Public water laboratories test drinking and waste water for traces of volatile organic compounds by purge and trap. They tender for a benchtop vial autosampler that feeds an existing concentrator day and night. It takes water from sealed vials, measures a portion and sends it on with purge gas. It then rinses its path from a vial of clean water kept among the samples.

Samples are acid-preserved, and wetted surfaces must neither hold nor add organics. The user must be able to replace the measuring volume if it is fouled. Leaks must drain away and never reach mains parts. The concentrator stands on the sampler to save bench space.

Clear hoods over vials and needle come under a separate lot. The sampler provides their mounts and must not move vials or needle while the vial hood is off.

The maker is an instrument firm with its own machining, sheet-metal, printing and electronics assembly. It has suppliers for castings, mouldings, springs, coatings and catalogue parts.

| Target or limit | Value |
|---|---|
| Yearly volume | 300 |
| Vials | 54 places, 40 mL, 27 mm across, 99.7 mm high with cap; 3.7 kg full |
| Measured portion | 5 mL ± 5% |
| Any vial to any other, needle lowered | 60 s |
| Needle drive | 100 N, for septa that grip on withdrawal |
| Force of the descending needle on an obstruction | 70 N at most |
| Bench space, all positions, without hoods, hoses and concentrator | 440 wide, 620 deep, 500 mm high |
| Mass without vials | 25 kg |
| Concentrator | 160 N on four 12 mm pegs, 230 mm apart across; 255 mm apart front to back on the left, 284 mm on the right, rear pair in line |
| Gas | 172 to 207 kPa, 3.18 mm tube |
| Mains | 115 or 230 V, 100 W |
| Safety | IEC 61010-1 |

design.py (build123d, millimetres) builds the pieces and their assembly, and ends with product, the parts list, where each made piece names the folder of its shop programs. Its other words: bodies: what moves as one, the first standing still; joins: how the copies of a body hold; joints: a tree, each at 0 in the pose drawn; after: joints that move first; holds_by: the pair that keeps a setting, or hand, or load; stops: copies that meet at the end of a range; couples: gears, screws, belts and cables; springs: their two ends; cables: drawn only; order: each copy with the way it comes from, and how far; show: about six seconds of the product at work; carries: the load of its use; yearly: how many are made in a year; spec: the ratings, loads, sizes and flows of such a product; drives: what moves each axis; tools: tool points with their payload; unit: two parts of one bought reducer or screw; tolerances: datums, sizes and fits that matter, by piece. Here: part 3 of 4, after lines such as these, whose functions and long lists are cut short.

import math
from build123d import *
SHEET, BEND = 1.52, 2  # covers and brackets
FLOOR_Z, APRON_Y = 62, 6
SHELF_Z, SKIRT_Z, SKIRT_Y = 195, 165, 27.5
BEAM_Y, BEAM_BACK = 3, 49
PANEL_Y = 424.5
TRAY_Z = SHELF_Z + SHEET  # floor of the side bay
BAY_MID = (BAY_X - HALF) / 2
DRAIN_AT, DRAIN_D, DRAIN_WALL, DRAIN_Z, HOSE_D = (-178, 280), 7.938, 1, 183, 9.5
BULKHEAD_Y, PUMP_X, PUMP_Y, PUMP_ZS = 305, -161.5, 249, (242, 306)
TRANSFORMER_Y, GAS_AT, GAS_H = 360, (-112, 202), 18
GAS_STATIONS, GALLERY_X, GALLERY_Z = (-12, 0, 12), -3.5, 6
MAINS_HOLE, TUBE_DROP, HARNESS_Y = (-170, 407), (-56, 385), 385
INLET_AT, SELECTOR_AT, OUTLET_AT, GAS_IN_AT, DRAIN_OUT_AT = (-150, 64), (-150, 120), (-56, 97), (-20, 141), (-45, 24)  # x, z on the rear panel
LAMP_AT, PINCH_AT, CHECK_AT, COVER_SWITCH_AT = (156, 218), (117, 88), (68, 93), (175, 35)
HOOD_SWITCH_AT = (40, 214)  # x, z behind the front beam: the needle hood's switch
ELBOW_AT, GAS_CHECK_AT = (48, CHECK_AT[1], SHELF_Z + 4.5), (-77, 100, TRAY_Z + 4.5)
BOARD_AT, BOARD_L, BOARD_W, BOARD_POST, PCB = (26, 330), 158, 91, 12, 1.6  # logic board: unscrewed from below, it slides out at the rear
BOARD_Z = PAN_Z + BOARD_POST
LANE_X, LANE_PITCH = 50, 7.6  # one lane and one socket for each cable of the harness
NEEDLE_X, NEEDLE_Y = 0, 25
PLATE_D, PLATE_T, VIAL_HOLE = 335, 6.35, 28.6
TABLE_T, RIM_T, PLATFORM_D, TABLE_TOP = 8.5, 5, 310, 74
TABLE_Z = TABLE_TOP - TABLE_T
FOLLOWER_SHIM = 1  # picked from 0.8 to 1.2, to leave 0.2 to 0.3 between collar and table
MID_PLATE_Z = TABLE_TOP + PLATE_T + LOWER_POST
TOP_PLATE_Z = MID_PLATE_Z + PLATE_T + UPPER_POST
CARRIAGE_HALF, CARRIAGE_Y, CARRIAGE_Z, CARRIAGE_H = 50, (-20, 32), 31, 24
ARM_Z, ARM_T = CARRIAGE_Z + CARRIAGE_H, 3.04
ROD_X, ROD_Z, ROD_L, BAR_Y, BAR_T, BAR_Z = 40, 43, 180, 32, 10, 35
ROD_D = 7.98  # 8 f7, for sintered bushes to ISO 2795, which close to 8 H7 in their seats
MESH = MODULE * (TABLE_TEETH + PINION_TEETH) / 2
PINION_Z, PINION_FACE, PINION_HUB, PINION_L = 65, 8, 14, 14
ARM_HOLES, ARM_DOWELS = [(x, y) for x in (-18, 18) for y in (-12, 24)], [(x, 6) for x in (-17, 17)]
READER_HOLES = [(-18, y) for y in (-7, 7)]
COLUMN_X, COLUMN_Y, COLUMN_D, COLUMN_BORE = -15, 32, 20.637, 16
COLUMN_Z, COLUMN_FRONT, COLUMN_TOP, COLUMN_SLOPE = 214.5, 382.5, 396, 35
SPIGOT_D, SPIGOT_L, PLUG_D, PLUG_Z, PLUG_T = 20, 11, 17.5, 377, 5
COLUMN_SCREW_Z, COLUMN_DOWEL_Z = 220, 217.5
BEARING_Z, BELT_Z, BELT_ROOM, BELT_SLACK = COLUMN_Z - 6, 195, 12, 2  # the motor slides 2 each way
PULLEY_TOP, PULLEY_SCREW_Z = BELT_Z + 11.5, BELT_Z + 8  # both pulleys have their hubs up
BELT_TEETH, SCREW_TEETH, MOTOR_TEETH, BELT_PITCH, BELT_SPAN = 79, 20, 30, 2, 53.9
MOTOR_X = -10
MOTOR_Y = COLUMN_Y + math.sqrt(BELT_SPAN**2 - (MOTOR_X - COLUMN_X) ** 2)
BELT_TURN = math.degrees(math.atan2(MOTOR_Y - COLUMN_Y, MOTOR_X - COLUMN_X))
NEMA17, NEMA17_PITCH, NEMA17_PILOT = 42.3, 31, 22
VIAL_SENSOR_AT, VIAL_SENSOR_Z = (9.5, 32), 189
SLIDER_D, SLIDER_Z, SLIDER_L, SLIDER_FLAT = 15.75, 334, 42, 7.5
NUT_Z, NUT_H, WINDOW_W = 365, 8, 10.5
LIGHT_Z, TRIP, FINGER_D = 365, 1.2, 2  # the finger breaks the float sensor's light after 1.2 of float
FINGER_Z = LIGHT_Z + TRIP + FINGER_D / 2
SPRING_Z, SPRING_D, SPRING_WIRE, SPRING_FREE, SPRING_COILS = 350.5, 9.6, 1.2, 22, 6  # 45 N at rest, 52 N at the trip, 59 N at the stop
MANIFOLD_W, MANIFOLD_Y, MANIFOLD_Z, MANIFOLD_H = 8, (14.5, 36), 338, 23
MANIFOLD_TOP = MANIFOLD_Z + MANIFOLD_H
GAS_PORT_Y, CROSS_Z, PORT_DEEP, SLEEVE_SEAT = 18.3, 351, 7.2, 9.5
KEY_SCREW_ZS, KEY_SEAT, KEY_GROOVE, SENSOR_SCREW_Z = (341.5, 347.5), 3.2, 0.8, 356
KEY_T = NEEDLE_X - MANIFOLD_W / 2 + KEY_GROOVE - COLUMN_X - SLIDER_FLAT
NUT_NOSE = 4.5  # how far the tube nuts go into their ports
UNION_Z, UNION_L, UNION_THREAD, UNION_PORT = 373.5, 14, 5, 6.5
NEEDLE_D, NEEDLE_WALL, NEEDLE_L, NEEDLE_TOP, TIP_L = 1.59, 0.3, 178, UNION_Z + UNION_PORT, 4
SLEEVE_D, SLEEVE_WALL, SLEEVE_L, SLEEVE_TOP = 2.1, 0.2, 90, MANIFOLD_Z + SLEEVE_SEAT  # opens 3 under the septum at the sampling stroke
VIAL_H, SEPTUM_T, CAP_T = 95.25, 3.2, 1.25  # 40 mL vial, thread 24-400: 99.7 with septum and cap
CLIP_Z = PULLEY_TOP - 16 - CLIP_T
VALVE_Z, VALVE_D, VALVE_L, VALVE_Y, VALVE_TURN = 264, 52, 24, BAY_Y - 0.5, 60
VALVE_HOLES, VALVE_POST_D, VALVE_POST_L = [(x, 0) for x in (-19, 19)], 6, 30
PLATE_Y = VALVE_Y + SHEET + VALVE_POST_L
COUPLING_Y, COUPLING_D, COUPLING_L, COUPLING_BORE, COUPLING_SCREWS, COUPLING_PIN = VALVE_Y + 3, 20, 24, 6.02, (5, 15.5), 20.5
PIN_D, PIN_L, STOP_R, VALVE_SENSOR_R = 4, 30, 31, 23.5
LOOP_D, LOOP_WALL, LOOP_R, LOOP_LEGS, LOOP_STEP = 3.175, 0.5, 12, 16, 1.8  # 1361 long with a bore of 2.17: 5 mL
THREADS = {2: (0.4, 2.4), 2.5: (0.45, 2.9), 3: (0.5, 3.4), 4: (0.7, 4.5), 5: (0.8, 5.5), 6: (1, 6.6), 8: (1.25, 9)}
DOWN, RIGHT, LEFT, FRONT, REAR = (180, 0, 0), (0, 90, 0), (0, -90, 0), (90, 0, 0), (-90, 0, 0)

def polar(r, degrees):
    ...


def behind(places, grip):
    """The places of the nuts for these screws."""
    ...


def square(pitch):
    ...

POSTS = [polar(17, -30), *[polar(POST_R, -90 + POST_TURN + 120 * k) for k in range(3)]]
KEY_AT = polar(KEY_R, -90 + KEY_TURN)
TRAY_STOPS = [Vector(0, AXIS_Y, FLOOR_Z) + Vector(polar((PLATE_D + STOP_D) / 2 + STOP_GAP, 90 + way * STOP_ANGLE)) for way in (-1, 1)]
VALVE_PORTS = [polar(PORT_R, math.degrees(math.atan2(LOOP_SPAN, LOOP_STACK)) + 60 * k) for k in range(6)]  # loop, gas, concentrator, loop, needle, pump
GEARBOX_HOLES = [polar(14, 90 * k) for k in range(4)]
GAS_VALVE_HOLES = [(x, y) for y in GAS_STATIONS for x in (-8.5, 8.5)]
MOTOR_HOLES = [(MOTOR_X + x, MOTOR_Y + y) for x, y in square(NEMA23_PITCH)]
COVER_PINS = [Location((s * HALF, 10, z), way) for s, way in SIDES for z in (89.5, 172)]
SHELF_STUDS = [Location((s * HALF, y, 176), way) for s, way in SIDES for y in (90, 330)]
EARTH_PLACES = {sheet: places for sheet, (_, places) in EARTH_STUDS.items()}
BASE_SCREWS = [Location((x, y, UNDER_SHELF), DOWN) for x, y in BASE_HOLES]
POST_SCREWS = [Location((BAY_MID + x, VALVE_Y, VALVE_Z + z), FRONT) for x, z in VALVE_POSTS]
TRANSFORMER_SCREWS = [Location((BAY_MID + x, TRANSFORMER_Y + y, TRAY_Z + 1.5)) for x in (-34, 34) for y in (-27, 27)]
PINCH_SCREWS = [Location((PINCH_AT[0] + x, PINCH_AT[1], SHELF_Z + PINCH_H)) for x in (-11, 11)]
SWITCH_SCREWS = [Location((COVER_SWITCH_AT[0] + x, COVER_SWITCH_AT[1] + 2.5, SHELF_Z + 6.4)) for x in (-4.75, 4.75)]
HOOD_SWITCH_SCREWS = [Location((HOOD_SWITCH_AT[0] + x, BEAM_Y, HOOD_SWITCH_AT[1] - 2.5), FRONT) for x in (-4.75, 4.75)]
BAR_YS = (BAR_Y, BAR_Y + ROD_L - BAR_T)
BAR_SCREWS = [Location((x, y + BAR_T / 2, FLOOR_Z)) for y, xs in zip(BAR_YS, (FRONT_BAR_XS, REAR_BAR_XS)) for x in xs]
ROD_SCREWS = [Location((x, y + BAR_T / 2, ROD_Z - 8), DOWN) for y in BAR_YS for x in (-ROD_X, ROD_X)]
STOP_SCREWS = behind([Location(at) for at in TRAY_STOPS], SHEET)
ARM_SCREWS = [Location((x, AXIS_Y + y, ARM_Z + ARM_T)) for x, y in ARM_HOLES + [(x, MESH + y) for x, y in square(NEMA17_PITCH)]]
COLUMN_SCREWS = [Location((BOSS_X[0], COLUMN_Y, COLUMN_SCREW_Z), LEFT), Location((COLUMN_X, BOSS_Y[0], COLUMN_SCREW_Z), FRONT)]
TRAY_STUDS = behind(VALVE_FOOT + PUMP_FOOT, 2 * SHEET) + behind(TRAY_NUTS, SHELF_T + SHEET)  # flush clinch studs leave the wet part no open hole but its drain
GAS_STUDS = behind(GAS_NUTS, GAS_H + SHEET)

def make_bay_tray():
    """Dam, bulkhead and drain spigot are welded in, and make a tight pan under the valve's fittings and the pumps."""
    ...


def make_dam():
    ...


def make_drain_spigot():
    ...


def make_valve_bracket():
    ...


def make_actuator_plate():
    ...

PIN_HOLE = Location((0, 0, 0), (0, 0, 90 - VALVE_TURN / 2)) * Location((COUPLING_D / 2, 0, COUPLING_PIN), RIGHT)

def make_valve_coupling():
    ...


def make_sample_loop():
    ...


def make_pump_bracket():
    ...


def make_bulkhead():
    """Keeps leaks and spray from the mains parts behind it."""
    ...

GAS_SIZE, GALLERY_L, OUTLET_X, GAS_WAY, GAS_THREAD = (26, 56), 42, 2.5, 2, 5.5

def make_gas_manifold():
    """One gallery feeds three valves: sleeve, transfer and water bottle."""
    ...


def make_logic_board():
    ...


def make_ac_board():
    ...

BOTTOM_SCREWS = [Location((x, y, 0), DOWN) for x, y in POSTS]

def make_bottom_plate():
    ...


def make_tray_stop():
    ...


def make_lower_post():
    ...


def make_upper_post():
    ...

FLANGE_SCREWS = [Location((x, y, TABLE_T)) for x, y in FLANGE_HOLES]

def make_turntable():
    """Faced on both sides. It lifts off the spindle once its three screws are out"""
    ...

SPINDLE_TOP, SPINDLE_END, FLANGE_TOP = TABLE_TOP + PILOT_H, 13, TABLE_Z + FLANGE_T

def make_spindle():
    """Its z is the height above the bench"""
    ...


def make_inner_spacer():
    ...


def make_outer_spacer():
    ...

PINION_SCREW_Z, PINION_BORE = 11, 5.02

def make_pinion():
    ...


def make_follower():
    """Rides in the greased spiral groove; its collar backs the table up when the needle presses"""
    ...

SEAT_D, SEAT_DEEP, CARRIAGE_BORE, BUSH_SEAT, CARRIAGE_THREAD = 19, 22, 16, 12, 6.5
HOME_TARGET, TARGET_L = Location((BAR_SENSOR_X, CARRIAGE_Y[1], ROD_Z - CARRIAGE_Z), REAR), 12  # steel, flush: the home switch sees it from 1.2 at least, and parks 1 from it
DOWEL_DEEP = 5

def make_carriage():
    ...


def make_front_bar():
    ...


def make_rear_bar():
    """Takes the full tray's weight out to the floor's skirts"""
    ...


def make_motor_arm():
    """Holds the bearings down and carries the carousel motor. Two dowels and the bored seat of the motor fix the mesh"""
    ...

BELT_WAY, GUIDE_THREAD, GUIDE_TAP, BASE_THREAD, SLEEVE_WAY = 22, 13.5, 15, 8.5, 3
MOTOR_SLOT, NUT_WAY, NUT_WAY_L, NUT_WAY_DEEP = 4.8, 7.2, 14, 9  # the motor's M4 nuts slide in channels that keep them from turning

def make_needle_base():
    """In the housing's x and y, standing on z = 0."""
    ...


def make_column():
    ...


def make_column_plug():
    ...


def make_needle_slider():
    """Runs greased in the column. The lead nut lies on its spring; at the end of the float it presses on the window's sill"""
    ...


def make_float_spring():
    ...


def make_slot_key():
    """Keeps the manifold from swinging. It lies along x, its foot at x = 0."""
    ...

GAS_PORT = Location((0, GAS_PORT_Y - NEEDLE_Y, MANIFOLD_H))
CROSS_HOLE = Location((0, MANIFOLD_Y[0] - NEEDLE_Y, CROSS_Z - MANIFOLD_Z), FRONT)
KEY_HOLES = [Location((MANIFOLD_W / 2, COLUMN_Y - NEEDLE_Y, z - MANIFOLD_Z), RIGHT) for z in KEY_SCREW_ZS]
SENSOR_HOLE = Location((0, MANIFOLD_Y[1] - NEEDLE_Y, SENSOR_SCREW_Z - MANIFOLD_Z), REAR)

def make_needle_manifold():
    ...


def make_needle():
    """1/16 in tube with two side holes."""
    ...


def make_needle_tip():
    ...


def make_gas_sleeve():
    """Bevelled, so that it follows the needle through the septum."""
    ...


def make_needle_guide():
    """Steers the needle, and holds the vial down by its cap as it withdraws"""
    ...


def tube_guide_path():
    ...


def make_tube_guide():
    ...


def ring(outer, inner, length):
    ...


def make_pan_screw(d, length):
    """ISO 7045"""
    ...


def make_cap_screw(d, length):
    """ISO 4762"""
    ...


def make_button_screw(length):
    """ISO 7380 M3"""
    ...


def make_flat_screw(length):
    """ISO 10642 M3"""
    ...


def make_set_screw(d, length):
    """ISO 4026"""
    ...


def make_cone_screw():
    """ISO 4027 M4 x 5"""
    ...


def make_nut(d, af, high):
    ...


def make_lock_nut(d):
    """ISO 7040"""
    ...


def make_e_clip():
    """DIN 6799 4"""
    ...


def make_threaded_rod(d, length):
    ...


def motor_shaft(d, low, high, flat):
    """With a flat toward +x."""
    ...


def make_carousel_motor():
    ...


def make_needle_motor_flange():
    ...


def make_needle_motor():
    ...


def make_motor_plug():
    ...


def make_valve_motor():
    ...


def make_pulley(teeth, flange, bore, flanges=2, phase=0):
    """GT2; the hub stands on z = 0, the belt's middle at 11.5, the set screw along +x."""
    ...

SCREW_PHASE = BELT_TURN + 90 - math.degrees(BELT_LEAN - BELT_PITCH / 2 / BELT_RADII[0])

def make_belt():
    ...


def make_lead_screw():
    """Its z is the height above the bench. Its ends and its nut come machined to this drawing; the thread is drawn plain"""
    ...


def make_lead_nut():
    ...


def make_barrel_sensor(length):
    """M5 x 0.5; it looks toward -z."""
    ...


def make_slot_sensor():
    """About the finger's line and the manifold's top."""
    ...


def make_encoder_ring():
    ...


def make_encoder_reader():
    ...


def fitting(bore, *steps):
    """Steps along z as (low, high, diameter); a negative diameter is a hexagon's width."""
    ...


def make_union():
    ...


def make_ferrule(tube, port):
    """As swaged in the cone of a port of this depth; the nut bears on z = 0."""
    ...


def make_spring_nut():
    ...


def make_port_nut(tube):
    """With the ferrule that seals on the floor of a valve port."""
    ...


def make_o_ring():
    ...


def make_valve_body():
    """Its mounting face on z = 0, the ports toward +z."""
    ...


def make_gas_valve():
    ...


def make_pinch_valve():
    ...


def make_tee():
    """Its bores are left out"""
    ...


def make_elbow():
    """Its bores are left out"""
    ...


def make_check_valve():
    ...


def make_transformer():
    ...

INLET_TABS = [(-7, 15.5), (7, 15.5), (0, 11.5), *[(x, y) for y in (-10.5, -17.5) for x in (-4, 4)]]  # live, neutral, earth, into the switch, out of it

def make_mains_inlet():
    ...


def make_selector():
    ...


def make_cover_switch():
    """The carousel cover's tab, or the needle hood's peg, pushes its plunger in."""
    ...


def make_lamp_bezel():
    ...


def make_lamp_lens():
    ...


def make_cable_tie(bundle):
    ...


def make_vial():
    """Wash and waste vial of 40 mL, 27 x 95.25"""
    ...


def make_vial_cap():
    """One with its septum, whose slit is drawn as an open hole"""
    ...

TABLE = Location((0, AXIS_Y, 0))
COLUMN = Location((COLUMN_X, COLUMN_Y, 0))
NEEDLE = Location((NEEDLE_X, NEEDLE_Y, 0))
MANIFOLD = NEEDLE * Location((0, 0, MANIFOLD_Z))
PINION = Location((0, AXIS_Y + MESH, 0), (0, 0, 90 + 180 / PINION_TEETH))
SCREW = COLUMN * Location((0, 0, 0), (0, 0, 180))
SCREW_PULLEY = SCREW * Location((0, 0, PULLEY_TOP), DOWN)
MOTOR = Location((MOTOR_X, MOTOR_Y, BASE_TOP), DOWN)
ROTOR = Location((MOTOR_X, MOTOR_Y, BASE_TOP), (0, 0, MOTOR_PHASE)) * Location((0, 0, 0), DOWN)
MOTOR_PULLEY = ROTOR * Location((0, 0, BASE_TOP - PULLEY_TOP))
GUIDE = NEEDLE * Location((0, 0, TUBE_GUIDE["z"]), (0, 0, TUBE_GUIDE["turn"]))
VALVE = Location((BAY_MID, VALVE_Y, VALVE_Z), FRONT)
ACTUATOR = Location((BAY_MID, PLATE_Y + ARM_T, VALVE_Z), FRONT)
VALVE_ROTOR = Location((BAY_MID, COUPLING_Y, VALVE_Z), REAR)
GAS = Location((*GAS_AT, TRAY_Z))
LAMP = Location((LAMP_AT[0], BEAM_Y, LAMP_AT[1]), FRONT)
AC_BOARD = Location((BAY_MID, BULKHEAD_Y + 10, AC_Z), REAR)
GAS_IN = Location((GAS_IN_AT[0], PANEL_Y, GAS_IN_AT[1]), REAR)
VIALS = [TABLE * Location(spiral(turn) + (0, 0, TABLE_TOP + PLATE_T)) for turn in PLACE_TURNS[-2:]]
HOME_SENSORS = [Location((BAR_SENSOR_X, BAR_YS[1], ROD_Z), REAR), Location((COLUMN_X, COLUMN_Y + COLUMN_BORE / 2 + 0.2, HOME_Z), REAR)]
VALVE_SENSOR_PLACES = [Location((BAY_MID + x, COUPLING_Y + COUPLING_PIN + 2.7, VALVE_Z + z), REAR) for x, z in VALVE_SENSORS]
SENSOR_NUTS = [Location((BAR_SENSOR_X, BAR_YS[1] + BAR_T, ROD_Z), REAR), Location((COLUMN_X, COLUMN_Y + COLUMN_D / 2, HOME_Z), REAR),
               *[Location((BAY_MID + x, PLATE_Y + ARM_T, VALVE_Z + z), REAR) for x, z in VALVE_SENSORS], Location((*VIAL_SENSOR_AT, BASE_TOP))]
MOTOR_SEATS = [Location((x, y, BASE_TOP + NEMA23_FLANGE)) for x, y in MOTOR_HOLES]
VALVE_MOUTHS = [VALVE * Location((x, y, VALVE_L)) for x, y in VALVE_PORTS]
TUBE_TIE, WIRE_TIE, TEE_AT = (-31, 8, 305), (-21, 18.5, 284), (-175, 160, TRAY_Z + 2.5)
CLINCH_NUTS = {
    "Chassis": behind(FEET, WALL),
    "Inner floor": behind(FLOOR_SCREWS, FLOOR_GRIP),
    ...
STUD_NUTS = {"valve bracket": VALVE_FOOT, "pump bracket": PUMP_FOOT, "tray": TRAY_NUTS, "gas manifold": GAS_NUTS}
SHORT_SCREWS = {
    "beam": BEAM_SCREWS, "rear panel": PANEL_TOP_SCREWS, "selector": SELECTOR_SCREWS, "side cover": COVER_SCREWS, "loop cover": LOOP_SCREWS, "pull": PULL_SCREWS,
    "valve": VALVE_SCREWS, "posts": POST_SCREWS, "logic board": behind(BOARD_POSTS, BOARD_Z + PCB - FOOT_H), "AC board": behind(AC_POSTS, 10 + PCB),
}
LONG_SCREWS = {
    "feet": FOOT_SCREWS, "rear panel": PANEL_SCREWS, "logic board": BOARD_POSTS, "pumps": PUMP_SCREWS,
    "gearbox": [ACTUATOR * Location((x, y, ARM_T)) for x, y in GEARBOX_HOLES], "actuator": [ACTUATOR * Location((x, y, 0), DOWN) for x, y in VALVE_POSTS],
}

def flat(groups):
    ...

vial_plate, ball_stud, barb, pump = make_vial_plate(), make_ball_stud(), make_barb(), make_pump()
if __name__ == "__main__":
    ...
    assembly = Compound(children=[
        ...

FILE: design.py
        *[Location(at) * make_tray_stop() for at in TRAY_STOPS],  # Tray stop
        *[place * make_pan_screw(4, 12) for place in STOP_SCREWS],  # Tray stop screw
        # carousel drive
        Location((0, BAR_YS[0], BAR_Z)) * make_front_bar(),  # Front bar-1
        Location((0, BAR_YS[1], BAR_Z)) * make_rear_bar(),  # Rear bar-1
        *[Location((x, BAR_Y, ROD_Z), REAR) * ring(ROD_D, 0, ROD_L) for x in (-ROD_X, ROD_X)],  # Guide rod
        *[place * make_set_screw(4, 4) for place in ROD_SCREWS],  # Rod screw
        *[place * make_button_screw(8) for place in BAR_SCREWS],  # Bar screw
        Location((NEEDLE_X, NEEDLE_Y, FLOOR_Z)) * ring(13, 7, FOLLOWER_SHIM),  # Follower shim-1
        Location((NEEDLE_X, NEEDLE_Y, FLOOR_Z + FOLLOWER_SHIM)) * make_follower(),  # Follower-1
        Location((NEEDLE_X, NEEDLE_Y, FLOOR_Z - SHEET), DOWN) * ring(12, 6.4, 1.6),  # Follower washer-1
        Location((NEEDLE_X, NEEDLE_Y, FLOOR_Z - SHEET - 1.6), DOWN) * make_lock_nut(6),  # Follower nut-1
        TABLE * Location((0, 0, CARRIAGE_Z)) * make_carriage(),  # Carriage-1
        TABLE * Location((0, 0, CARRIAGE_Z)) * HOME_TARGET * Location((0, 0, -TARGET_L)) * ring(6, 0, TARGET_L),  # Home target-1
        *[TABLE * Location((x, y, ARM_Z - DOWEL_DEEP)) * ring(3, 0, 8) for x, y in ARM_DOWELS],  # Arm dowel
        *[TABLE * Location((x, y, ROD_Z), REAR) * ring(12.04, 8.04, 12) for y in (CARRIAGE_Y[0], CARRIAGE_Y[1] - 12) for x in (-ROD_X, ROD_X)],  # Rod bush
        *[TABLE * Location((0, 0, z)) * ring(19, 13.4, 5) for z in (ARM_Z - SEAT_DEEP, ARM_Z - 5)],  # Spindle bearing outer

        *[TABLE * Location((0, 0, z)) * ring(12.9, 10, 5) for z in (ARM_Z - SEAT_DEEP, ARM_Z - 5)],  # Spindle bearing inner
        TABLE * Location((0, 0, ARM_Z - SEAT_DEEP + 5)) * make_outer_spacer(),  # Outer spacer-1
        TABLE * Location((0, 0, ARM_Z - SEAT_DEEP + 5)) * make_inner_spacer(),  # Inner spacer-1
        TABLE * Location((0, 0, ARM_Z)) * make_motor_arm(),  # Motor arm-1
        *[place * make_button_screw(8) for place in ARM_SCREWS[:4]],  # Arm screw
        *[place * make_button_screw(6) for place in ARM_SCREWS[4:]],  # Carousel motor screw
        TABLE * Location((0, MESH, ARM_Z), (0, 0, -90)) * make_carousel_motor(),  # Carousel motor-1
        PINION * Location((0, 0, ARM_Z)) * motor_shaft(5, -27.9, 24, 15),  # Carousel motor shaft-1
        PINION * Location((0, 0, PINION_Z)) * make_pinion(),  # Pinion-1
        PINION * Location((6, 0, PINION_Z + PINION_SCREW_Z), RIGHT) * make_set_screw(3, 4),  # Pinion screw-1
        TABLE * make_spindle(),  # Spindle-1
        TABLE * Location((0, 0, TABLE_Z)) * make_turntable(),  # Turntable-1
        *[TABLE * Location((0, 0, TABLE_Z)) * place * make_flat_screw(8) for place in FLANGE_SCREWS],  # Spindle screw
        TABLE * Location((*KEY_AT, SPINDLE_TOP - 12)) * ring(4, 0, 12),  # Key pin-1
        TABLE * Location((0, 0, ARM_Z - SEAT_DEEP - 10)) * make_encoder_ring(),  # Encoder ring-1
        TABLE * Location((0, 0, ARM_Z - SEAT_DEEP - 10), DOWN) * make_lock_nut(8),  # Spindle nut-1
        TABLE * Location((0, 0, CARRIAGE_Z)) * make_encoder_reader(),  # Encoder reader-1
        *[TABLE * Location((x, y, CARRIAGE_Z - 8), DOWN) * make_cap_screw(3, 12) for x, y in READER_HOLES],  # Reader screw
        # tray
        TABLE * Location((0, 0, TABLE_TOP)) * make_bottom_plate(),  # Bottom plate-1
        *[TABLE * Location((0, 0, z)) * vial_plate for z in (MID_PLATE_Z, TOP_PLATE_Z)],  # Vial plate
        *[TABLE * Location((x, y, TABLE_TOP + PLATE_T)) * make_lower_post() for x, y in POSTS],  # Lower post
        *[TABLE * Location((x, y, MID_PLATE_Z + PLATE_T)) * make_upper_post() for x, y in POSTS],  # Upper post
        *[TABLE * Location((x, y, MID_PLATE_Z + PLATE_T / 2 + 9)) * make_threaded_rod(3, 18) for x, y in POSTS],  # Post stud
        *[TABLE * Location((x, y, TOP_PLATE_Z + PLATE_T)) * make_pan_screw(3, 12) for x, y in POSTS],  # Top screw
        *[TABLE * Location((0, 0, TABLE_TOP)) * place * make_flat_screw(12) for place in BOTTOM_SCREWS],  # Bottom screw
        *[place * make_vial() for place in VIALS],  # Vial
        *[place * make_vial_cap() for place in VIALS],  # Vial cap
        # needle drive
        Location((0, 0, SHELF_Z)) * make_needle_base(),  # Needle base-1
        *[place * make_cap_screw(4, 8) for place in BASE_SCREWS],  # Base screw
        COLUMN * Location((0, 0, BEARING_Z)) * ring(16, 9.1, 5),  # Screw bearing outer-1
        COLUMN * Location((0, 0, BEARING_Z)) * ring(8.5, 5, 5),  # Screw bearing inner-1
        COLUMN * Location((0, 0, BEARING_Z + 5)) * ring(19.95, 14, 1),  # Bearing shim-1
        COLUMN * Location((0, 0, COLUMN_Z)) * make_column(),  # Column-1
        *[place * Location((0, 0, -0.2)) * make_cone_screw() for place in COLUMN_SCREWS],  # Column screw
        COLUMN * Location((COLUMN_BORE / 2 + 0.2, 0, COLUMN_DOWEL_Z), RIGHT) * ring(3, 0, 6),  # Column dowel-1
        COLUMN * Location((0, 0, PLUG_Z)) * make_column_plug(),  # Column plug-1
        COLUMN * Location((0, 0, PLUG_Z + 0.5)) * ring(6.05, 4.05, 5),  # Top bush-1
        SCREW * make_lead_screw(),  # Lead screw-1
        COLUMN * Location((0, 0, PULLEY_TOP)) * ring(8, 5.1, 2),  # Pulley spacer-1
        SCREW_PULLEY * make_pulley(SCREW_TEETH, 16, 5.02, phase=180 - SCREW_PHASE),  # Screw pulley-1
        SCREW_PULLEY * Location((7, 0, 3.5), RIGHT) * make_set_screw(3, 5),  # Pulley screw-1
        SCREW * Location((0, 0, CLIP_Z)) * make_e_clip(),  # Pulley clip-1
        MOTOR * make_needle_motor_flange(),  # Needle motor flange-1
        MOTOR * make_needle_motor(),  # Needle motor-1
        ROTOR * motor_shaft(6.35, -35.9, 21, 15),  # Needle motor shaft-1
        MOTOR * make_motor_plug(),  # Motor plug-1
        MOTOR_PULLEY * make_pulley(MOTOR_TEETH, 22, 6.37, flanges=1),  # Motor pulley-1
        MOTOR_PULLEY * Location((7.675, 0, 3.5), RIGHT) * make_set_screw(3, 5),  # Pulley screw-2
        *[place * ring(9, 4.3, 0.8) for place in MOTOR_SEATS],  # Needle motor washer
        *[place * Location((0, 0, 0.8)) * make_cap_screw(4, 20) for place in MOTOR_SEATS],  # Needle motor screw
        *[Location((x, y, SHELF_Z + NUT_WAY_DEEP - 3.2), (0, 0, 90)) * make_nut(4, 7, 3.2) for x, y in MOTOR_HOLES],  # Needle motor nut
        COLUMN * Location((0, 0, BELT_Z), (0, 0, BELT_TURN)) * make_belt(),  # Belt-1
        NEEDLE * Location((0, 0, SHELF_Z)) * make_needle_guide(),  # Needle guide-1
        Location((*VIAL_SENSOR_AT, VIAL_SENSOR_Z)) * make_barrel_sensor(30),  # Vial sensor-1
        *[place * make_barrel_sensor(16) for place in HOME_SENSORS + VALVE_SENSOR_PLACES],  # Position sensor
        *[place * make_nut(5, 8, 2.7) for place in SENSOR_NUTS],  # Sensor nut
        COLUMN * Location((0, 0, NUT_Z)) * make_lead_nut(),  # Lead nut-1
        COLUMN * Location((15.6, 0, FINGER_Z), RIGHT) * make_set_screw(FINGER_D, 12),  # Finger-1
        COLUMN * Location((0, 0, SLIDER_Z)) * make_needle_slider(),  # Needle slider-1
        COLUMN * Location((0, 0, SPRING_Z)) * make_float_spring(),  # Float spring-1
        COLUMN * Location((SLIDER_FLAT + KEY_T, 0, MANIFOLD_Z), LEFT) * make_slot_key(),  # Slot key-1
        MANIFOLD * make_needle_manifold(),  # Needle manifold-1
        *[MANIFOLD * place * Location((0, 0, -KEY_SEAT)) * make_cap_screw(2.5, 12) for place in KEY_HOLES],  # Manifold screw
        MANIFOLD * CROSS_HOLE * make_set_screw(2.5, 2.5),  # Manifold plug-1
        MANIFOLD * GAS_PORT * barb,  # Sleeve barb-1
        Location((NEEDLE_X, COLUMN_Y, MANIFOLD_TOP)) * make_slot_sensor(),  # Float sensor-1
        MANIFOLD * SENSOR_HOLE * Location((0, 0, 2)) * make_cap_screw(2, 5),  # Float sensor screw-1
        NEEDLE * Location((0, 0, NEEDLE_TOP - NEEDLE_L + TIP_L)) * make_needle(),  # Needle-1
        NEEDLE * Location((0, 0, NEEDLE_TOP - NEEDLE_L + TIP_L)) * make_needle_tip(),  # Needle tip-1
        NEEDLE * Location((0, 0, MANIFOLD_TOP - NUT_NOSE)) * make_ferrule(NEEDLE_D, PORT_DEEP),  # Needle ferrule-1
        NEEDLE * Location((0, 0, MANIFOLD_TOP)) * fitting(1.65, (-NUT_NOSE, 7, 5), (7, 12, -8), (12, 17, 5)),  # Needle nut-1
        NEEDLE * Location((0, 0, UNION_Z)) * make_union(),  # Filter union-1
        *[NEEDLE * place * make_ferrule(NEEDLE_D, UNION_THREAD) for place in (Location((0, 0, UNION_Z + NUT_NOSE), DOWN), Location((0, 0, UNION_Z + UNION_L - NUT_NOSE)))],  # Union ferrule
        NEEDLE * Location((0, 0, UNION_Z + UNION_L)) * make_spring_nut(),  # Spring nut-1
        GUIDE * make_tube_guide(),  # Tube guide-1
        NEEDLE * Location((0, 0, SLEEVE_TOP - SLEEVE_L)) * make_gas_sleeve(),  # Gas sleeve-1
        NEEDLE * Location((0, 0, MANIFOLD_Z + NUT_NOSE), DOWN) * make_ferrule(SLEEVE_D, PORT_DEEP),  # Sleeve ferrule-1
        NEEDLE * Location((0, 0, MANIFOLD_Z), DOWN) * fitting(2.15, (-NUT_NOSE, 0.3, 5), (0.3, 2.3, -6)),  # Sleeve nut-1
        Location(TUBE_TIE, (0, -30, 0)) * make_cable_tie(6.4),  # Tube tie-1
        Location(WIRE_TIE, (0, -15, -60)) * make_cable_tie(4.4),  # Wire tie-1
        # loop valve
        Location() * make_valve_bracket(),  # Valve bracket-1
        VALVE * make_valve_body(),  # Valve body-1
        VALVE_ROTOR * Location((0, 0, 0), (0, 0, 180)) * motor_shaft(6, -13.5, 10, 9),  # Valve plug-1
        *[place * Location((0, 0, -5.6)) * make_o_ring() for place in VALVE_MOUTHS[::3]],  # Loop seal
        *[place * fitting(LOOP_D, (-5, 1, 6), (1, 5, -8)) for place in VALVE_MOUTHS[::3]],  # Loop nut
        *[place * make_port_nut(3.2) for place in VALVE_MOUTHS[1::4]],  # Tube nut
        *[place * make_port_nut(1.6) for place in VALVE_MOUTHS[2:5:2]],  # Line nut
        Location((BAY_MID, 0, VALVE_Z)) * make_sample_loop(),  # Sample loop-1
        *[place * ring(VALVE_POST_D, 3, VALVE_POST_L) for place in behind(POST_SCREWS, SHEET)],  # Actuator post
        VALVE_ROTOR * make_valve_coupling(),  # Valve coupling-1
        *[VALVE_ROTOR * Location((-8.5, 0, z), LEFT) * make_set_screw(4, 6) for z in COUPLING_SCREWS],  # Coupling screw
        VALVE_ROTOR * PIN_HOLE * Location((0, 0, -6.8)) * ring(PIN_D, 0, PIN_L),  # Coupling pin-1
        ACTUATOR * make_actuator_plate(),  # Actuator plate-1
        ACTUATOR * make_valve_motor(),  # Valve motor-1
        VALVE_ROTOR * Location((0, 0, PLATE_Y + ARM_T - COUPLING_Y), (0, 180, 0)) * motor_shaft(6, -13.9, 20, 12),  # Valve motor shaft-1
        # side bay and channel
        Location() * make_bay_tray(),  # Bay tray-1
        Location() * make_dam(),  # Dam-1
        Location((*DRAIN_AT, DRAIN_Z)) * make_drain_spigot(),  # Drain spigot-1
        *[place * ring(3, 0, 8) for place in behind(TRAY_STUDS, 0)],  # Tray stud
        *[place * ring(3, 0, 25) for place in behind(GAS_STUDS, 0)],  # Gas manifold stud
        *[place * make_nut(3, 5.5, 2.4) for place in flat(STUD_NUTS)],  # Tray nut
        Location() * make_pump_bracket(),  # Pump bracket-1
        Location((PUMP_X, PUMP_Y, PUMP_ZS[0]), LEFT) * pump,  # Sample pump-1
        Location((PUMP_X, PUMP_Y, PUMP_ZS[1]), LEFT) * pump,  # Water pump-1
        Location(TEE_AT) * make_tee(),  # Tee-1
        GAS * make_gas_manifold(),  # Gas manifold-1
        *[GAS * Location((0, y, GAS_H)) * make_gas_valve() for y in GAS_STATIONS],  # Gas valve
        *[GAS * Location((x, y, GAS_H + 6)) * make_cap_screw(2, 10) for x, y in GAS_VALVE_HOLES],  # Gas valve screw
        GAS * Location((GALLERY_X, GAS_SIZE[1] / 2, GALLERY_Z), REAR) * barb,  # Gas barb-1
        *[GAS * Location((GAS_SIZE[0] / 2, y, GALLERY_Z), RIGHT) * barb for y in GAS_STATIONS],  # Restrictor
        Location((*PINCH_AT, SHELF_Z)) * make_pinch_valve(),  # Pinch valve-1
        *[place * make_pan_screw(3, 16) for place in PINCH_SCREWS],  # Pinch valve screw
        Location((*CHECK_AT, SHELF_Z + 4.5), RIGHT) * make_check_valve(),  # Check valve-1
        Location(GAS_CHECK_AT, FRONT) * make_check_valve(),  # Check valve-2
        Location(ELBOW_AT) * make_elbow(),  # Elbow-1
        # mains and control
        Location() * make_bulkhead(),  # Bulkhead-1
        Location((BAY_MID, TRANSFORMER_Y, TRAY_Z)) * make_transformer(),  # Transformer-1
        *[place * make_pan_screw(4, 8) for place in TRANSFORMER_SCREWS],  # Transformer screw
        AC_BOARD * make_ac_board(),  # AC board-1
        Location((*BOARD_AT, BOARD_Z)) * make_logic_board(),  # Logic board-1
        Location((INLET_AT[0], PANEL_Y, INLET_AT[1]), REAR) * make_mains_inlet(),  # Mains inlet-1
        Location((SELECTOR_AT[0], PANEL_Y, SELECTOR_AT[1]), REAR) * make_selector(),  # Voltage selector-1
        GAS_IN * fitting(2.3, (-14, 0, 8), (0, 3, -12), (3, 6, 8), (6, 16, -11)),  # Gas inlet-1
        GAS_IN * Location((0, 0, -SHEET), DOWN) * make_nut(8, 11, 3),  # Gas inlet nut-1
        Location((*COVER_SWITCH_AT, SHELF_Z)) * make_cover_switch(),  # Cover switch-1
        *[place * make_pan_screw(2.5, 10) for place in SWITCH_SCREWS],  # Cover switch screw
        Location((HOOD_SWITCH_AT[0], BEAM_Y + SHEET, HOOD_SWITCH_AT[1]), REAR) * make_cover_switch(),  # Cover switch-2
        *[place * make_pan_screw(2.5, 12) for place in HOOD_SWITCH_SCREWS],  # Hood switch screw
        *[place * make_nut(2.5, 5, 2) for place in behind(HOOD_SWITCH_SCREWS, SHEET + 6.4)],  # Hood switch nut
        LAMP * make_lamp_bezel(),  # Lamp bezel-1
        LAMP * make_lamp_lens(),  # Lamp lens-1
        LAMP * Location((0, 0, -SHEET), DOWN) * make_nut(8, 10, 2),  # Lamp nut-1
    ])


# ---------------------------------------------------------------- product


def each(name, places):
    """The copies of a piece."""
    return [f"{name}-{k + 1}" for k in range(places if isinstance(places, int) else len(places))]


def some(name, groups, key):
    """The copies that belong to one group of a table of places, with their places."""
    first = sum(len(groups[other]) for other in list(groups)[: list(groups).index(key)])
    return [f"{name}-{first + k + 1}" for k in range(len(groups[key]))], groups[key]


def put(names, way=(0, 0, 1), travel=60):
    return [{"put": [names] if isinstance(names, str) else names, "from": list(way), "travel": travel}]


def drive(names, places, travel=14):
    """Fasteners go in along their own axes."""
    ways = [tuple(round(v, 4) for v in Plane(place).z_dir) for place in places]
    return [step for way in dict.fromkeys(ways) for step in put([name for name, its in zip(names, ways) if its == way], way, travel)]


def clinch(sheet):
    return drive(*some("Clinch nut", CLINCH_NUTS, sheet), 4)


def earth_numbers(sheet):
    return [k + 1 for k, place in enumerate(flat(EARTH_PLACES)) if place in EARTH_PLACES[sheet]]


def earth_studs(sheet):
    return [f"Clinch stud-{len(SHELF_STUDS) + k}" for k in earth_numbers(sheet)]


def earth(sheet):
    """Stud, tag, lock washer and nut."""
    numbers, inside = earth_numbers(sheet), behind(EARTH_PLACES[sheet], 0)
    stack = [[f"Earth tag-{k}" for k in numbers], [f"Lock washer-{k}" for k in numbers], [f"Stud nut-{len(SHELF_STUDS) + k}" for k in numbers]]
    return drive(earth_studs(sheet), EARTH_PLACES[sheet], 12) + [step for names in stack for step in drive(names, inside, 10)]


def short(key):
    return drive(*some("Short screw", SHORT_SCREWS, key), 9)


def long(key):
    return drive(*some("Long screw", LONG_SCREWS, key), 11)


def group(name, first, *steps):
    return [{"group": name, "steps": [{"put": [first] if isinstance(first, str) else first}, *[step for more in steps for step in more]]}]


def made(folder, material, finish, **more):
    return {"folder": folder, "material": material, "finish": finish, **more}


def unit(name, material, finish, grams, *threads, **more):
    return {"bought": name, "material": material, "finish": finish, "grams": grams, **({"threads": list(threads)} if threads else {}), **more}


def thread(male, d, start, end, at=(0, 0), pitch=None):
    return {"male": male, "d": d, "pitch": pitch or THREADS[d][0], "from": [*at, start], "to": [*at, end]}


def bends(corners, r):
    """Points and directions of a run whose corners are rounded to r."""
    corners = [Vector(c) for c in corners]
    ways = [(b - a).normalized() for a, b in zip(corners, corners[1:])]
    through = [(corners[0], ways[0])]
    for corner, before, after in zip(corners[1:], ways, ways[1:]):
        reach = r * math.tan(math.radians(before.get_angle(after)) / 2)
        through += [(corner - before * reach, before), (corner + after * reach, after)]
    through.append((corners[-1], ways[-1]))
    return [step for k, step in enumerate(through) if k == 0 or (step[0] - through[k - 1][0]).length > 0.5]


def on(body, *steps):
    return [[body, [round(v, 2) for v in Vector(point)], [round(v, 3) for v in Vector(way).normalized()]] for point, way in steps]


def cable(d, finish, *corners, lead=(), body="frame"):
    return {"d": d, "finish": finish, "through": [*lead, *on(body, *bends(corners, 3.3 * d))]}


def to_board(lane, y, z=203, pin=0):
    """The end of a harness cable: along its lane under the deck, and down to its socket."""
    x, back, z = LANE_X + lane * LANE_PITCH, HARNESS_Y + 2.5 * pin, z + 2.5 * pin
    return [(x, y, z), (x, back, z), (x, back, BOARD_Z + PCB)]


def from_below(lane, y):
    """The end of a cable that comes from under the inner floor."""
    x = LANE_X + lane * LANE_PITCH
    return [(x, y, 48), (x, HARNESS_Y, 48), (x, HARNESS_Y, BOARD_Z + PCB)]


def gas_valve_lead(k, y, finish):
    """One of the six coil wires of the gas valves."""
    run = 221 + 1.6 * k
    return cable(1.2, finish, (GAS_AT[0] + 6, y, 232), (-90, y, 232), (-90, run, 222), (-76, run, 209), *to_board(12, run, 208.8, (k - 2.5) / 2))


def port(k):
    """The seat of a valve port, and a point in front of it."""
    x, z = BAY_MID + VALVE_PORTS[k][0], VALVE_Z + VALVE_PORTS[k][1]
    return (x, VALVE_Y - VALVE_L + 6, z), (x, 72, z)


def inlet_tab(k):
    """The tip of a tab on the mains inlet, and a point behind it."""
    x, z = INLET_AT[0] + INLET_TABS[k][0], INLET_AT[1] - INLET_TABS[k][1]
    return (x, PANEL_Y - 32, z), (x, PANEL_Y - 42, z)


def in_tube_guide():
    """The sample line from its seat in the union to the end of its guide."""
    path = tube_guide_path().moved(GUIDE)
    return [((NEEDLE_X, NEEDLE_Y, UNION_Z + UNION_L - UNION_PORT), (0, 0, 1)), *[(path @ u, path % u) for u in (0.2, 0.7, 1)]]


def rear_outlet(dx, dz):
    """From the channel, down through the shelf and out through the gland, which grips the three in their sleeve."""
    x = TUBE_DROP[0] + dx
    return [(x, 350, 206.5 - dz), (x, TUBE_DROP[1] - dz, 206.5 - dz), (x, TUBE_DROP[1] - dz, OUTLET_AT[1] - dz), (x, BUNDLE_END + 15, OUTLET_AT[1] - dz)]


def float_lead(finish, k):
    """One of the leads from the manifold's sensor, round the column and through the tie."""
    dx, dy = polar(1, 120 * k)
    lead = on("manifold", ((k * 1.5 - 1.3, 38, 365), (0, 1, 0)), ((-12, 49 + dy, 352 + dx), (-1, 0.1, -1)))
    lead += on("frame", ((-32 + dx, 35 + dy, 314), (0, -0.6, -1)), ((WIRE_TIE[0] + dx, WIRE_TIE[1] + dy, WIRE_TIE[2] + 1), (0.3, -0.2, -1)), ((-15 + dx, 17.5 + dy, 259), (0, 0, -1)),
               ((-25 + dx, 21 + dy, 246), (-1, 0.8, -0.5)))
    return cable(1.4, finish, (-33 + dx, 28 + dy, 241), (-49 + 1.5 * k, 44, 222), (-49 + 1.5 * k, 126 + 1.5 * k, 204), *to_board(1, 126 + 1.5 * k, 204, k - 1), lead=lead)


def motor_lead(finish, k):
    """One of the needle motor's leads, from its plug into the sleeve."""
    y = MOTOR_Y + 2.54 * (k - 3.5)
    return {"d": 1.5, "finish": finish, "through": on("frame", ((MOTOR_X - 41, y, 248), (-1, 0, 0)), ((-59 + 1.5 * (k % 2), 73 + k, 234), (0, -0.2, -1)), ((-58, 74, 222), (0, 0, -1)))}


PAINT, GREY, STEEL, ALLOY, BRIGHT = "#d9d9d4 paint", "#b9bab3 paint", "steel DC01", "aluminium 6061-T6", "aluminium"
NEEDLE_MOTOR = "stepper motor NEMA 23, 56 x 41, D shaft 6.35, 0.55 N m, 1 A"
CAROUSEL_MOTOR = "stepper motor NEMA 17 with socket, 42 x 34, D shaft 5, 0.26 N m, 1.2 A"
VALVE_MOTOR = "stepper motor NEMA 17 with planetary gearbox 14:1, D shaft 6, 3 N m, 1.3 A"
LEAD_SCREW = "lead screw 6.35 x 2.54 with machined ends and acetal nut"
VALVE_UNIT = "six-port two-position valve for 1/8 in tube, PTFE plug, PCTFE seat"
HINGE_UNIT = "piano hinge 25 x 0.8, 120 long, steel, undrilled"
LAMP_UNIT = "panel indicator lamp 8 mm, LED, 24 V DC, green"
STAINLESS = {"material": "stainless steel A2", "finish": "stainless steel"}
BARB_THREAD = thread(True, 5, -4, 0)

PIECES = {
    "Chassis": made("chassis", "aluminium 5052-H32", PAINT),
    "Inner floor": made("inner_floor", STEEL, GREY),
    "Shelf": made("shelf", "structural steel S355", GREY),
    "Front beam": made("front_beam", "mild steel S235", PAINT),
    "Deck": made("deck", "aluminium 5052-H32", "#c6c5ba paint"),
    "Rear panel": made("rear_panel", "aluminium 5052-H32", PAINT),
    "Side cover": made("side_cover", "aluminium 5052-H32", PAINT),
    "Loop cover": made("loop_cover", STEEL, PAINT),
    "Cover tab": made("cover_tab", STEEL, PAINT),
    "Loop door": made("loop_door", STEEL, PAINT),
    "Door pull": made("door_pull", "aluminium 6063-T6", "black paint"),
    "Rating plate": made("rating_plate", "aluminium 1050-H14", "black paint"),
    "Ball stud": made("ball_stud", "stainless steel 303", "stainless steel"),
    "Deck locator": made("deck_locator", "acetal (POM)", "#e6e3cf plastic"),
    "Bay tray": made("bay_tray", "aluminium 5052-H32", BRIGHT),
    "Dam": made("dam", "aluminium 5052-H32", BRIGHT),
    "Drain spigot": made("drain_spigot", ALLOY, BRIGHT),
    "Valve bracket": made("valve_bracket", "aluminium 5052-H32", BRIGHT),
    "Pump bracket": made("pump_bracket", "aluminium 5052-H32", BRIGHT),
    "Bulkhead": made("bulkhead", "aluminium 5052-H32", BRIGHT),
    "Actuator plate": made("actuator_plate", "aluminium 5052-H32", BRIGHT),
    "Valve coupling": made("valve_coupling", ALLOY, BRIGHT),
    "Sample loop": made("sample_loop", "stainless steel 316", "stainless steel"),
    "Gas manifold": made("gas_manifold", ALLOY, BRIGHT),
    "Logic board": made("logic_board", "FR4", "green plastic"),
    "AC board": made("ac_board", "FR4", "green plastic"),
    "Vial plate": made("vial_plate", "acetal (POM)", "#ecebe6 plastic"),
    "Bottom plate": made("bottom_plate", "acetal (POM)", "#ecebe6 plastic"),
    "Tray stop": made("tray_stop", "acetal (POM)", "black plastic"),
    "Lower post": made("lower_post", ALLOY, BRIGHT),
    "Upper post": made("upper_post", ALLOY, BRIGHT),
    "Turntable": made("turntable", ALLOY, "anodised aluminium"),
    "Spindle": made("spindle", "stainless steel 303", "stainless steel"),
    "Inner spacer": made("inner_spacer", ALLOY, BRIGHT),
    "Outer spacer": made("outer_spacer", ALLOY, BRIGHT),
    "Pinion": made("pinion", "brass C360", "brass"),
    "Follower": made("follower", "brass C360", "brass"),
    "Carriage": made("carriage", ALLOY, BRIGHT),
    "Front bar": made("front_bar", ALLOY, BRIGHT),
    "Rear bar": made("rear_bar", ALLOY, BRIGHT),
    "Motor arm": made("motor_arm", "aluminium 5052-H32", BRIGHT),
    "Needle base": made("needle_base", ALLOY, BRIGHT),
    "Column": made("column", ALLOY, "anodised aluminium"),
    "Column plug": made("column_plug", ALLOY, BRIGHT),
    "Needle slider": made("needle_slider", "brass C360", "brass"),
    "Float spring": made("float_spring", "spring steel", "steel"),
    "Slot key": made("slot_key", "steel C45", "blackened steel"),
    "Needle manifold": made("needle_manifold", "stainless steel 303", "stainless steel"),
    "Needle": made("needle", "stainless steel 316", "stainless steel"),
    "Needle tip": made("needle_tip", "stainless steel 316", "stainless steel"),
    "Gas sleeve": made("gas_sleeve", "stainless steel 316", "stainless steel"),
    "Needle guide": made("needle_guide", "acetal (POM)", "white plastic", threads=[thread(True, 6, 2, GUIDE_THREAD)]),
    "Tube guide": made("tube_guide", "stainless steel 304", "stainless steel"),

    **{name: {"bought": size, **(STAINLESS if size.startswith("ISO") else {})} for name, size in {
        "Cover pin screw": "ISO7045 M3x4", "Stud nut": "ISO4032 M4", "AC standoff": "STANDOFF M3x10", "Deck standoff": "STANDOFF M4x20",
        "Clinch nut": "CLINCH M3", "Transformer nut": "CLINCH M4", "Switch nut": "CLINCH M2.5", "Short screw": "ISO7045 M3x6", "Long screw": "ISO7045 M3x8",
        "Floor screw": "ISO10642 M3x8", "Inlet screw": "ISO10642 M3x8", "Rod screw": "ISO4026 M4x4", "Bar screw": "ISO7380 M3x8", "Follower washer": "ISO7089 M6", "Follower nut": "ISO7040 M6", "Spindle bearing outer": "BEARING 6800",
        "Spindle bearing inner": "BEARING 6800", "Arm screw": "ISO7380 M3x8", "Carousel motor screw": "ISO7380 M3x6", "Pinion screw": "ISO4026 M3x4", "Spindle screw": "ISO10642 M3x8",
        "Key pin": "ISO2338 4x12", "Spindle nut": "ISO7040 M8", "Reader screw": "ISO4762 M3x12", "Post stud": "ROD M3x18", "Top screw": "ISO7045 M3x12", "Bottom screw": "ISO10642 M3x12",
        "Tray stop screw": "ISO7045 M4x12", "Base screw": "ISO4762 M4x8", "Screw bearing outer": "BEARING 625", "Screw bearing inner": "BEARING 625", "Column dowel": "ISO2338 3x6", "Arm dowel": "ISO2338 3x8",
        "Pulley screw": "ISO4026 M3x5", "Pulley clip": "DIN6799 4", "Needle motor screw": "ISO4762 M4x20", "Needle motor washer": "ISO7089 M4", "Needle motor nut": "ISO4032 M4",
        "Sensor nut": "ISO4035 M5x0.5", "Finger": "ISO4026 M2x12",
        "Manifold screw": "ISO4762 M2.5x12", "Manifold plug": "ISO4026 M2.5x2.5", "Float sensor screw": "ISO4762 M2x5", "Coupling screw": "ISO4026 M4x6",
        "Tray stud": "STUD M3x8", "Gas manifold stud": "STUD M3x25", "Tray nut": "ISO4032 M3", "Gas valve screw": "ISO4762 M2x10", "Pinch valve screw": "ISO7045 M3x16",
        "Transformer screw": "ISO7045 M4x8", "Cover switch screw": "ISO7045 M2.5x10", "Hood switch screw": "ISO7045 M2.5x12", "Hood switch nut": "ISO4032 M2.5", "Door bumper": "FOOT 10x3"}.items()},
    "Clinch stud": {"bought": "STUD M4x10", "finish": PAINT},
    "Home target": {"bought": "ISO2338 6x12", "material": "steel", "finish": "steel"},
    "Column screw": unit("set screw with cone point M4 x 5, ISO 4027", "stainless steel A2", "stainless steel", 0.3, thread(True, 4, -3.5, 0)),
    "Lock washer": unit("spring lock washer M4, DIN 127 B", "stainless steel A2", "stainless steel", 0.2),
    "Follower shim": unit("shim ring DIN 988 7 x 13 x 1", "stainless steel A2", "stainless steel", 0.7),
    "Loop seal": {"bought": "ORING 3x1", "material": "PTFE", "finish": "white plastic"},
    "Coupling pin": unit("hardened stainless dowel pin 4 m6 x 30, ISO 8734 C1", "stainless steel 420", "ground steel", 3),
    "Board standoff": unit("brass board pillar M3 x 12, 5.5 across flats, tapped through", "brass", "brass", 2.1, thread(False, 3, 0, 6), thread(False, 3, BOARD_POST, 6)),
    "Cover pin": unit("blind clinch pillar M3 x 10 with flush round head, steel", "steel", PAINT, 0.9, thread(False, 3, 10, 5)),
    "Foot": unit("rubber foot 20 x 6 with steel washer, screw hole M3", "rubber", "black rubber", 2.5),
    "Grommet": unit("low-flange rubber grommet, 14 mm hole, 10 bore, 2 mm panel", "rubber", "black rubber", 0.6),
    "Mains grommet": unit("rubber grommet with 8 mm collar, 14 mm hole, 10 bore, 3.5 mm panel", "rubber", "black rubber", 1.6),
    "Hose grommet": unit("low-flange rubber grommet, 14 mm hole, 10 bore, 1.5 mm panel", "rubber", "black rubber", 0.6),
    "Outlet gland": unit("cable gland M20 x 1.5, for 7 to 13 mm", "PA6", "light grey plastic", 11, thread(True, 20, -9, 0, pitch=1.5)),
    "Gland nut": unit("lock nut M20 x 1.5, 26 across", "PA6", "light grey plastic", 1.8, thread(False, 20, 0, 6, pitch=1.5)),
    "Drain barb": unit("bulkhead hose barb M10 x 1, for 1/4 in hose", "PP", "white plastic", 1.5, thread(True, 10, -8, 0, pitch=1)),
    "Drain barb nut": unit("panel nut M10 x 1, 14 across", "PP", "white plastic", 0.3, thread(False, 10, 0, 3, pitch=1)),
    "Edge strip": unit("rubber edge strip with 3.5 mm bead, for 2 mm sheet, 310 long", "rubber", "black rubber", 6),
    "Spindle slot strip": unit("rubber edge strip with 2 mm bead, for 1.5 mm sheet, 275 long", "rubber", "black rubber", 4),
    "Pinion slot strip": unit("rubber edge strip with 2 mm bead, for 1.5 mm sheet, 250 long", "rubber", "black rubber", 3.5),
    "Rim strip": unit("clip-on rubber edge strip for 1.5 mm sheet, 75 long", "rubber", "black rubber", 1.1),
    "Earth tag": unit("earthing ring tag for M4, tinned", "copper", "tin", 0.25),
    "Hinge fixed leaf": unit(HINGE_UNIT, "mild steel", PAINT, 14),
    "Hinge door leaf": unit(HINGE_UNIT, "mild steel", PAINT, 11),
    "Guide rod": unit("hardened and ground shaft 8 f7 x 180", "hardened steel", "ground steel", 71),
    "Rod bush": unit("sintered bronze bush 8 x 12 x 12", "sintered bronze", "bronze", 5),
    "Carousel motor": unit(CAROUSEL_MOTOR, "laminated steel", "black paint", 212, *[thread(False, 3, 0, -4.5, at) for at in square(NEMA17_PITCH)]),
    "Carousel motor shaft": unit(CAROUSEL_MOTOR, "stainless steel 303", "ground steel", 8),
    "Encoder ring": unit("magnetic encoder ring 20, bore 8, 8192 steps and one index mark", "steel", "dark grey plastic", 13),
    "Encoder reader": unit("read head for a magnetic ring, A, B and index, 5 V", "PA6", "black plastic", 5),
    "Vial": unit("glass vial 40 mL, 27 x 95.25", "glass", "clear", 23, thread(True, 22, VIAL_H - 10, VIAL_H, pitch=3)),
    "Vial cap": unit("open-top screw cap with PTFE-faced silicone septum", "PP", "white plastic", 3, thread(False, 22, VIAL_H - 10, VIAL_H, pitch=3)),
    "Bearing shim": unit("shim ring DIN 988 14 x 20 x 1", "steel", "steel", 1.2),
    "Top bush": unit("plain bush 4 x 6 x 5, plastic", "acetal", "#d8cfae plastic", 0.1),
    "Lead screw": unit(LEAD_SCREW, "stainless steel 303", "stainless steel", 42),
    "Lead nut": unit(LEAD_SCREW, "acetal", "black plastic", 1.2, {"male": False, "d": FINGER_D, "pitch": 0.4, "from": [7.4, 0, FINGER_Z - NUT_Z], "to": [3.6, 0, FINGER_Z - NUT_Z]}),
    "Pulley spacer": unit("spacer sleeve 5 x 8 x 2", "steel", "steel", 0.5),
    **{name: unit(f"timing pulley GT2, {teeth} teeth, 6 mm belt, bore {bore}, {flanges}", "aluminium 6061", BRIGHT, grams, {"male": False, "d": 3, "pitch": 0.5, "from": [bore / 2, 0, 3.5], "to": [8, 0, 3.5]})
       for name, teeth, bore, flanges, grams in (("Screw pulley", SCREW_TEETH, 5, "two flanges", 6), ("Motor pulley", MOTOR_TEETH, 6.35, "one flange", 8.5))},
    "Belt": unit("timing belt round-tooth 2 mm, 6 wide, endless, 158 long, 79 teeth", "rubber", "black rubber", 1.2, flexible=True),
    "Needle motor flange": unit(NEEDLE_MOTOR, "die-cast aluminium", BRIGHT, 70),
    "Needle motor": unit(NEEDLE_MOTOR, "laminated steel", "black paint", 376),
    "Needle motor shaft": unit(NEEDLE_MOTOR, "stainless steel 303", "ground steel", 14),
    "Motor plug": unit("plug housing, 8 ways, 2.54 pitch", "PA6", "#8c1c1c plastic", 2),
    "Vial sensor": unit("diffuse photoelectric switch M5 x 0.5, range 20, 10 to 30 V, NPN open collector", "stainless steel", "stainless steel", 4, thread(True, 5, 0, 30, pitch=0.5)),
    "Position sensor": unit("inductive proximity switch M5 x 0.5, range 1.5, 10 to 30 V, NPN open collector", "stainless steel", "stainless steel", 2.5, thread(True, 5, 0, 16, pitch=0.5)),
    "Float sensor": unit("slotted optical switch with logic output, 3 mm gap, 5 V", "PC", "black plastic", 0.6),
    "Sleeve barb": unit("barb fitting M5 with captive gasket, for 1/8 in tube", "stainless steel", "stainless steel", 1.5, BARB_THREAD),
    "Gas barb": unit("barb fitting M5 with captive gasket, for 1/8 in tube", "stainless steel", "stainless steel", 1.5, BARB_THREAD),
    "Restrictor": unit("barb fitting M5 with captive gasket and sintered flow restrictor", "brass", "brass", 1.5, BARB_THREAD),
    "Needle ferrule": unit("cone ferrule for 1/16 in tube", "brass", "brass", 0.3),
    "Union ferrule": unit("short cone ferrule for 1/16 in tube", "brass", "brass", 0.1),
    "Sleeve ferrule": unit("cone ferrule for 2.1 mm tube", "brass", "brass", 0.2),
    "Needle nut": unit("male adapter nut M5 for 1/16 in tube", "stainless steel", "stainless steel", 4, thread(True, 5, -NUT_NOSE, 0.5), thread(True, 5, 12, 17)),
    "Sleeve nut": unit("short male nut M5 for 2.1 mm tube", "stainless steel", "stainless steel", 1, thread(True, 5, -NUT_NOSE, 0.3)),
    "Filter union": unit("union M5 with sample filter", "stainless steel", "stainless steel", 5, thread(False, 5, 0, UNION_THREAD), thread(False, 5, UNION_L, UNION_L - UNION_THREAD)),
    "Spring nut": unit("long male nut M5 with strain relief seat", "stainless steel", "stainless steel", 6, thread(True, 5, -NUT_NOSE, 1)),
    "Tube tie": unit("cable tie 2.5 wide", "PA6", "white plastic", 0.1),
    "Wire tie": unit("cable tie 2.5 wide", "PA6", "white plastic", 0.1),
    "Valve body": unit(VALVE_UNIT, "aluminium", BRIGHT, 130, *[thread(False, 3, 0, 7.5, at) for at in VALVE_HOLES], *[thread(False, 6, VALVE_L, VALVE_L - 5, at) for at in VALVE_PORTS]),
    "Valve plug": unit(VALVE_UNIT, "stainless steel", "stainless steel", 5),
    "Loop nut": unit("compression nut M6 with collet, for 1/8 in tube", "stainless steel", "stainless steel", 2, thread(True, 6, -5, 1)),
    "Tube nut": unit("flangeless nut M6 with ferrule, for 1/8 in tube", "stainless steel", "stainless steel", 2, thread(True, 6, -4.5, 1)),
    "Line nut": unit("flangeless nut M6 with ferrule, for 1/16 in tube", "stainless steel", "stainless steel", 2.5, thread(True, 6, -4.5, 1)),
    "Actuator post": unit("aluminium round spacer M3 x 30, threaded, outside 6", "aluminium", BRIGHT, 1.8, thread(False, 3, 0, VALVE_POST_L)),
    "Valve motor": unit(VALVE_MOTOR, "laminated steel", "black paint", 380, *[thread(False, 3, 0, -6, at) for at in GEARBOX_HOLES]),
    "Valve motor shaft": unit(VALVE_MOTOR, "stainless steel 303", "ground steel", 10),
    "Sample pump": unit("peristaltic pump with gearmotor 24 V 6 W, 100 mL/min", "PA6", "#3c4a5a plastic", 260),
    "Water pump": unit("peristaltic pump with gearmotor 24 V 6 W, 100 mL/min", "PA6", "#3c4a5a plastic", 260),
    "Tee": unit("barbed tee for 1/8 in tube", "PP", "white plastic", 0.5),
    "Elbow": unit("barbed elbow for 1/8 in tube", "PP", "white plastic", 0.4),
    "Gas valve": unit("three-way manifold solenoid valve with gasket, 24 V 1 W", "brass", "nickel", 14),
    "Pinch valve": unit("two-way pinch valve 24 V 2 W", "PBT", "#2b7fa8 plastic", 25),
    "Check valve": unit("check valve for 1/8 in tube, polypropylene", "PP", "white plastic", 1),
    "Transformer": unit("mains transformer 2 x 115 V to 18 V, 100 VA, with thermal fuse", "laminated steel", "dark grey paint", 1750),
    "Mains inlet": unit("IEC appliance inlet with switch and 2 A fuse, C14, screwed", "PA6 V0", "black plastic", 30),
    "Voltage selector": unit("voltage selector slide switch 115 / 230 V", "PA6 V0", "black plastic", 8),
    "Gas inlet": unit("bulkhead union for 1/8 in tube", "brass", "brass", 14, thread(True, 8, -14, 0, pitch=0.75)),
    "Gas inlet nut": unit("panel nut M8 x 0.75, 11 across", "brass", "brass", 1.5, thread(False, 8, 0, 3, pitch=0.75)),
    "Cover switch": unit("door interlock switch without service position, 5 A", "PBT", "black plastic", 5),
    "Lamp bezel": unit(LAMP_UNIT, "brass", "black plastic", 3, thread(True, 8, -14, 0, pitch=0.75)),
    "Lamp lens": unit(LAMP_UNIT, "PC", "#14502d plastic", 0.2),
    "Lamp nut": unit("panel nut M8 x 0.75, 10 across", "brass", "nickel", 0.6, thread(False, 8, 0, 2, pitch=0.75)),
}
PIECES["Needle base"]["threads"] = [thread(False, 6, 0, GUIDE_TAP, (NEEDLE_X, NEEDLE_Y))]

TRAY_COPIES = ["Bottom plate-1", *each("Vial plate", 2), *each("Bottom screw", POSTS), *each("Vial", 2), *each("Vial cap", 2),
               *[copy for name in ("Lower post", "Upper post", "Post stud", "Top screw") for copy in each(name, POSTS)]]
VALVE_NUTS, PUMP_NUTS, SHELF_NUTS, MANIFOLD_NUTS = (some("Tray nut", STUD_NUTS, key)[0] for key in STUD_NUTS)
X, Y, Z = (1, 0, 0), (0, 1, 0), (0, 0, 1)
NOT_X, NOT_Y, NOT_Z = (-1, 0, 0), (0, -1, 0), (0, 0, -1)

# Set screws and the tray's screws go in with threadlocker, the manifold's plug with thread sealant.
ORDER = [
    # chassis
    {"put": ["Chassis-1"]}, *clinch("Chassis"), *drive(each("Cover pin", 4), COVER_PINS), *drive(each("Clinch stud", 4), SHELF_STUDS), *earth("Chassis"),
    *put(each("Foot", 4), NOT_Z, 10), *long("feet"), *put("Rating plate-2", NOT_X, 5),
    # carousel drive, built under the inner floor. The left rod's screws are tightened once the bars are fast, each with the carriage run up to its bar.
    *group("carriage", "Carriage-1", put(each("Rod bush", 4)[:2], NOT_Y, 15), put(each("Rod bush", 4)[2:] + ["Home target-1"], Y, 15), put(each("Arm dowel", 2), Z, 8),
           put(["Spindle bearing outer-1", "Spindle bearing inner-1"], Z, 30),
           put(["Outer spacer-1", "Inner spacer-1"], Z, 30), put(["Spindle bearing outer-2", "Spindle bearing inner-2"], Z, 10), put("Motor arm-1"), put(each("Arm screw", 4), Z, 12),
           put(["Carousel motor-1", "Carousel motor shaft-1"], NOT_Z), put(each("Carousel motor screw", 4), Z, 10), put(each("Guide rod", 2), NOT_Y, 200), put("Front bar-1", NOT_Y, 15),
           put("Rear bar-1", Y, 15), put(each("Rod screw", 4), NOT_Z, 12), put("Position sensor-1", Y, 20), put("Sensor nut-1", Y, 12)),
    *group("table", "Turntable-1", put("Key pin-1", Z, 15)),
    *group("floor", "Inner floor-1", clinch("Inner floor"), earth("Inner floor"), put(["Rating plate-1", "Spindle slot strip-1", "Pinion slot strip-1", "Hose grommet-1", *each("Tray stop", 2)], Z, 8),
           put(each("Tray stop screw", 2), NOT_Z, 15), put("Follower shim-1", Z, 5), put("Follower-1", Z, 15), put("Follower washer-1", NOT_Z, 12), put("Follower nut-1", NOT_Z, 12), put("@carriage", NOT_Z),
           put(each("Bar screw", BAR_SCREWS), Z, 12), put("Spindle-1", Z, 70), put("Encoder ring-1", NOT_Z, 25), put("Spindle nut-1", NOT_Z, 12), put("Encoder reader-1", NOT_Z, 20),
           put(each("Reader screw", 2), NOT_Z, 15), put("@table", Z, 30), put(each("Spindle screw", 3), Z, 12), put("Pinion-1", Z, 20), drive(["Pinion screw-1"], [PINION * Location((0, 0, 0), RIGHT)], 8)),
    # needle drive
    *group("slider", "Needle slider-1", put("Float spring-1", Z, 30), put("Lead nut-1", X, 20)),
    *group("column", "Column-1", put("Column plug-1", Z, 25), put("Top bush-1", Z, 25)),
    *group("needle tube", "Needle-1", put("Needle tip-1", NOT_Z, 5)),
    *group("rotor", ["Needle motor-1", "Needle motor flange-1", "Needle motor shaft-1"], put("Motor pulley-1", NOT_Z, 25), drive(["Pulley screw-2"], [MOTOR_PULLEY * Location((0, 0, 0), RIGHT)], 8),
           put("Motor plug-1", NOT_X, 8)),
